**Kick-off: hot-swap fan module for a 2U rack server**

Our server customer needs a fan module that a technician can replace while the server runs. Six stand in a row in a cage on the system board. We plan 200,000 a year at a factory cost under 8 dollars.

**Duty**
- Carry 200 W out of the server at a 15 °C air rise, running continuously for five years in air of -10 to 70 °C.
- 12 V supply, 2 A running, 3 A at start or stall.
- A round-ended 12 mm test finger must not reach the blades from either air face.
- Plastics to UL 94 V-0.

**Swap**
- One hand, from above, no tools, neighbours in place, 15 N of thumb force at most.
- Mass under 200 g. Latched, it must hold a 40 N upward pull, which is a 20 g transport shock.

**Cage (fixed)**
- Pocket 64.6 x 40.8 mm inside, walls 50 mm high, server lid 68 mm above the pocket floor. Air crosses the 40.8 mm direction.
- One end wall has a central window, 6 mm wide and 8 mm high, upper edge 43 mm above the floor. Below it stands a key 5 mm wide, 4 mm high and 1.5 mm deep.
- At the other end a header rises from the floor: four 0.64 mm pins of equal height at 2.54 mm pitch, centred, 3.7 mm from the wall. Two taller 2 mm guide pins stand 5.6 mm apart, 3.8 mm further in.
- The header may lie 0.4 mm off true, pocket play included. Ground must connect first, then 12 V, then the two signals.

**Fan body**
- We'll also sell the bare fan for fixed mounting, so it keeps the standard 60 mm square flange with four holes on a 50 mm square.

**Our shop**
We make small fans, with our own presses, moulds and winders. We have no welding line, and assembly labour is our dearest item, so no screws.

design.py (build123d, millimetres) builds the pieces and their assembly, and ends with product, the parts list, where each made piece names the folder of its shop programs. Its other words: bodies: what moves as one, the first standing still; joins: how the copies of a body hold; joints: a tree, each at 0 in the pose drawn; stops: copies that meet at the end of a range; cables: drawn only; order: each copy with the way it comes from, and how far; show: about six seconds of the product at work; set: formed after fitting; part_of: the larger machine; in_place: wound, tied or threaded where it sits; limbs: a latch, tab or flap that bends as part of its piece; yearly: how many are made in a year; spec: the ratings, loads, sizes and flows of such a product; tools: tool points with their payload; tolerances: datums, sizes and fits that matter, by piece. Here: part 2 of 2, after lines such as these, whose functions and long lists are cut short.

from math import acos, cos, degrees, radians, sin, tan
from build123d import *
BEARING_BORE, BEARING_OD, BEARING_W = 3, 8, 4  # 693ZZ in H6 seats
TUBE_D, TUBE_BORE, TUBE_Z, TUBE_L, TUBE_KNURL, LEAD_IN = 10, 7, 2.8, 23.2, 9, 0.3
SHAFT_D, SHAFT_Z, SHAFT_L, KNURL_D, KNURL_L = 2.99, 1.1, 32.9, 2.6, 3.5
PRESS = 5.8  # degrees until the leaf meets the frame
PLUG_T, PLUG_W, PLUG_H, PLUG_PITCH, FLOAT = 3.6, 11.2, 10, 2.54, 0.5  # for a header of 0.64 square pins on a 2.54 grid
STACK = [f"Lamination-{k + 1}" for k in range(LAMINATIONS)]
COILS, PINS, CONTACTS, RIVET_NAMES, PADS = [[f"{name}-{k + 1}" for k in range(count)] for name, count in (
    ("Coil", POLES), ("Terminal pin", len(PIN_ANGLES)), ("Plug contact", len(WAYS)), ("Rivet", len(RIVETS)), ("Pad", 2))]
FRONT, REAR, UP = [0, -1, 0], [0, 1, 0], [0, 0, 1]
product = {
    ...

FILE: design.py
    "order": [
        {"put": ["Bearing tube-1"]},
        {"put": ["Frame-1"], "from": FRONT, "travel": 30},  # moulded round the tube
        {"group": "stator", "steps": [
            {"put": ["Insulator-1"]},
            {"put": PINS, "from": FRONT, "travel": 10},
            *[{"put": [name], "from": REAR, "travel": 5} for name in STACK],
            {"put": ["Insulator-2"], "from": REAR, "travel": 5},
            {"put": COILS, "in_place": "wound"},
            {"put": ["Driver board-1"], "from": FRONT, "travel": 5}]},
        {"put": ["@stator"], "from": REAR, "travel": 40},
        {"put": ["Bearing outer ring-1", "Bearing inner ring-1"], "from": FRONT, "travel": 10},
        {"put": ["Bearing outer ring-2", "Bearing inner ring-2"], "from": REAR, "travel": 20},
        {"group": "rotor", "steps": [
            {"put": ["Rotor cup-1", "Shaft-1"]},
            {"put": ["Impeller-1"], "from": REAR, "travel": 40},  # moulded over cup and shaft, and balanced once the magnet is in
            {"put": ["Magnet ring-1"], "from": FRONT, "travel": 30},
            {"put": ["Preload spring-1"], "from": FRONT, "travel": 35}]},
        {"put": ["@rotor"], "from": REAR, "travel": 40},
        {"put": ["Clip-1"], "path": [[-4, 0, 0], [0, -5, 0]]},
        {"put": ["Label-1"], "from": FRONT, "travel": 5},
        {"group": "carrier", "steps": [
            {"put": ["Carrier-1"]},
            {"put": ["Latch-1"], "from": [1, 0, 0], "travel": 70},
            {"put": RIVET_NAMES, "from": [1, 0, 0], "travel": 5},
            {"put": PADS, "from": [1, 0, 0], "travel": 5}]},
        {"put": ["@carrier"], "from": [0, 0, -1], "travel": 65},
        {"group": "plug", "steps": [
            {"put": ["Plug-1"]},
            {"put": CONTACTS, "from": UP, "travel": 10}]},
        {"group": "side", "steps": [
            {"put": ["Side piece-1"]},
            {"put": ["@plug"], "from": [-1, 0, 0], "travel": 13}]},  # the plug already hangs on the fan's leads
        {"put": ["@side"], "from": [1, 0, 0], "travel": 22},
    ],
    "show": [{"move": {"latch": PRESS}, "seconds": 0.8}, {"move": {"latch": 0}, "seconds": 0.7}, {"move": {"spin": 1800}, "seconds": 4.5, "steady": True}],
    "floats": {"Plug-1": FLOAT},
    "tolerances": {"Bearing tube": {"features": [{"at": [BEARING_OD / 2, 0, z], "size": "H6"} for z in (BEARING_W / 2, TUBE_L - BEARING_W / 2)]},
                   "Shaft": {"features": [{"at": [SHAFT_D / 2, 0, SHAFT_L / 2], "size": "h5"}]}},  # the inner rings slide under the preload
    "spec": {"volts": 12, "watts": 21.6, "rpm": 12000, "celsius": [-10, 70], "grams": 162,
             "mates": [["Frame-1", "fan 60"]],  # the cage's pocket, catch window and header are the server maker's own
             "swap": {"pull": UP, "grip": "Latch-1", "release": "latch", "tools": False},  # pinched between the tab and the side piece's grip
             "air": {"in": REAR, "watts": 200, "rise": 15}},
}
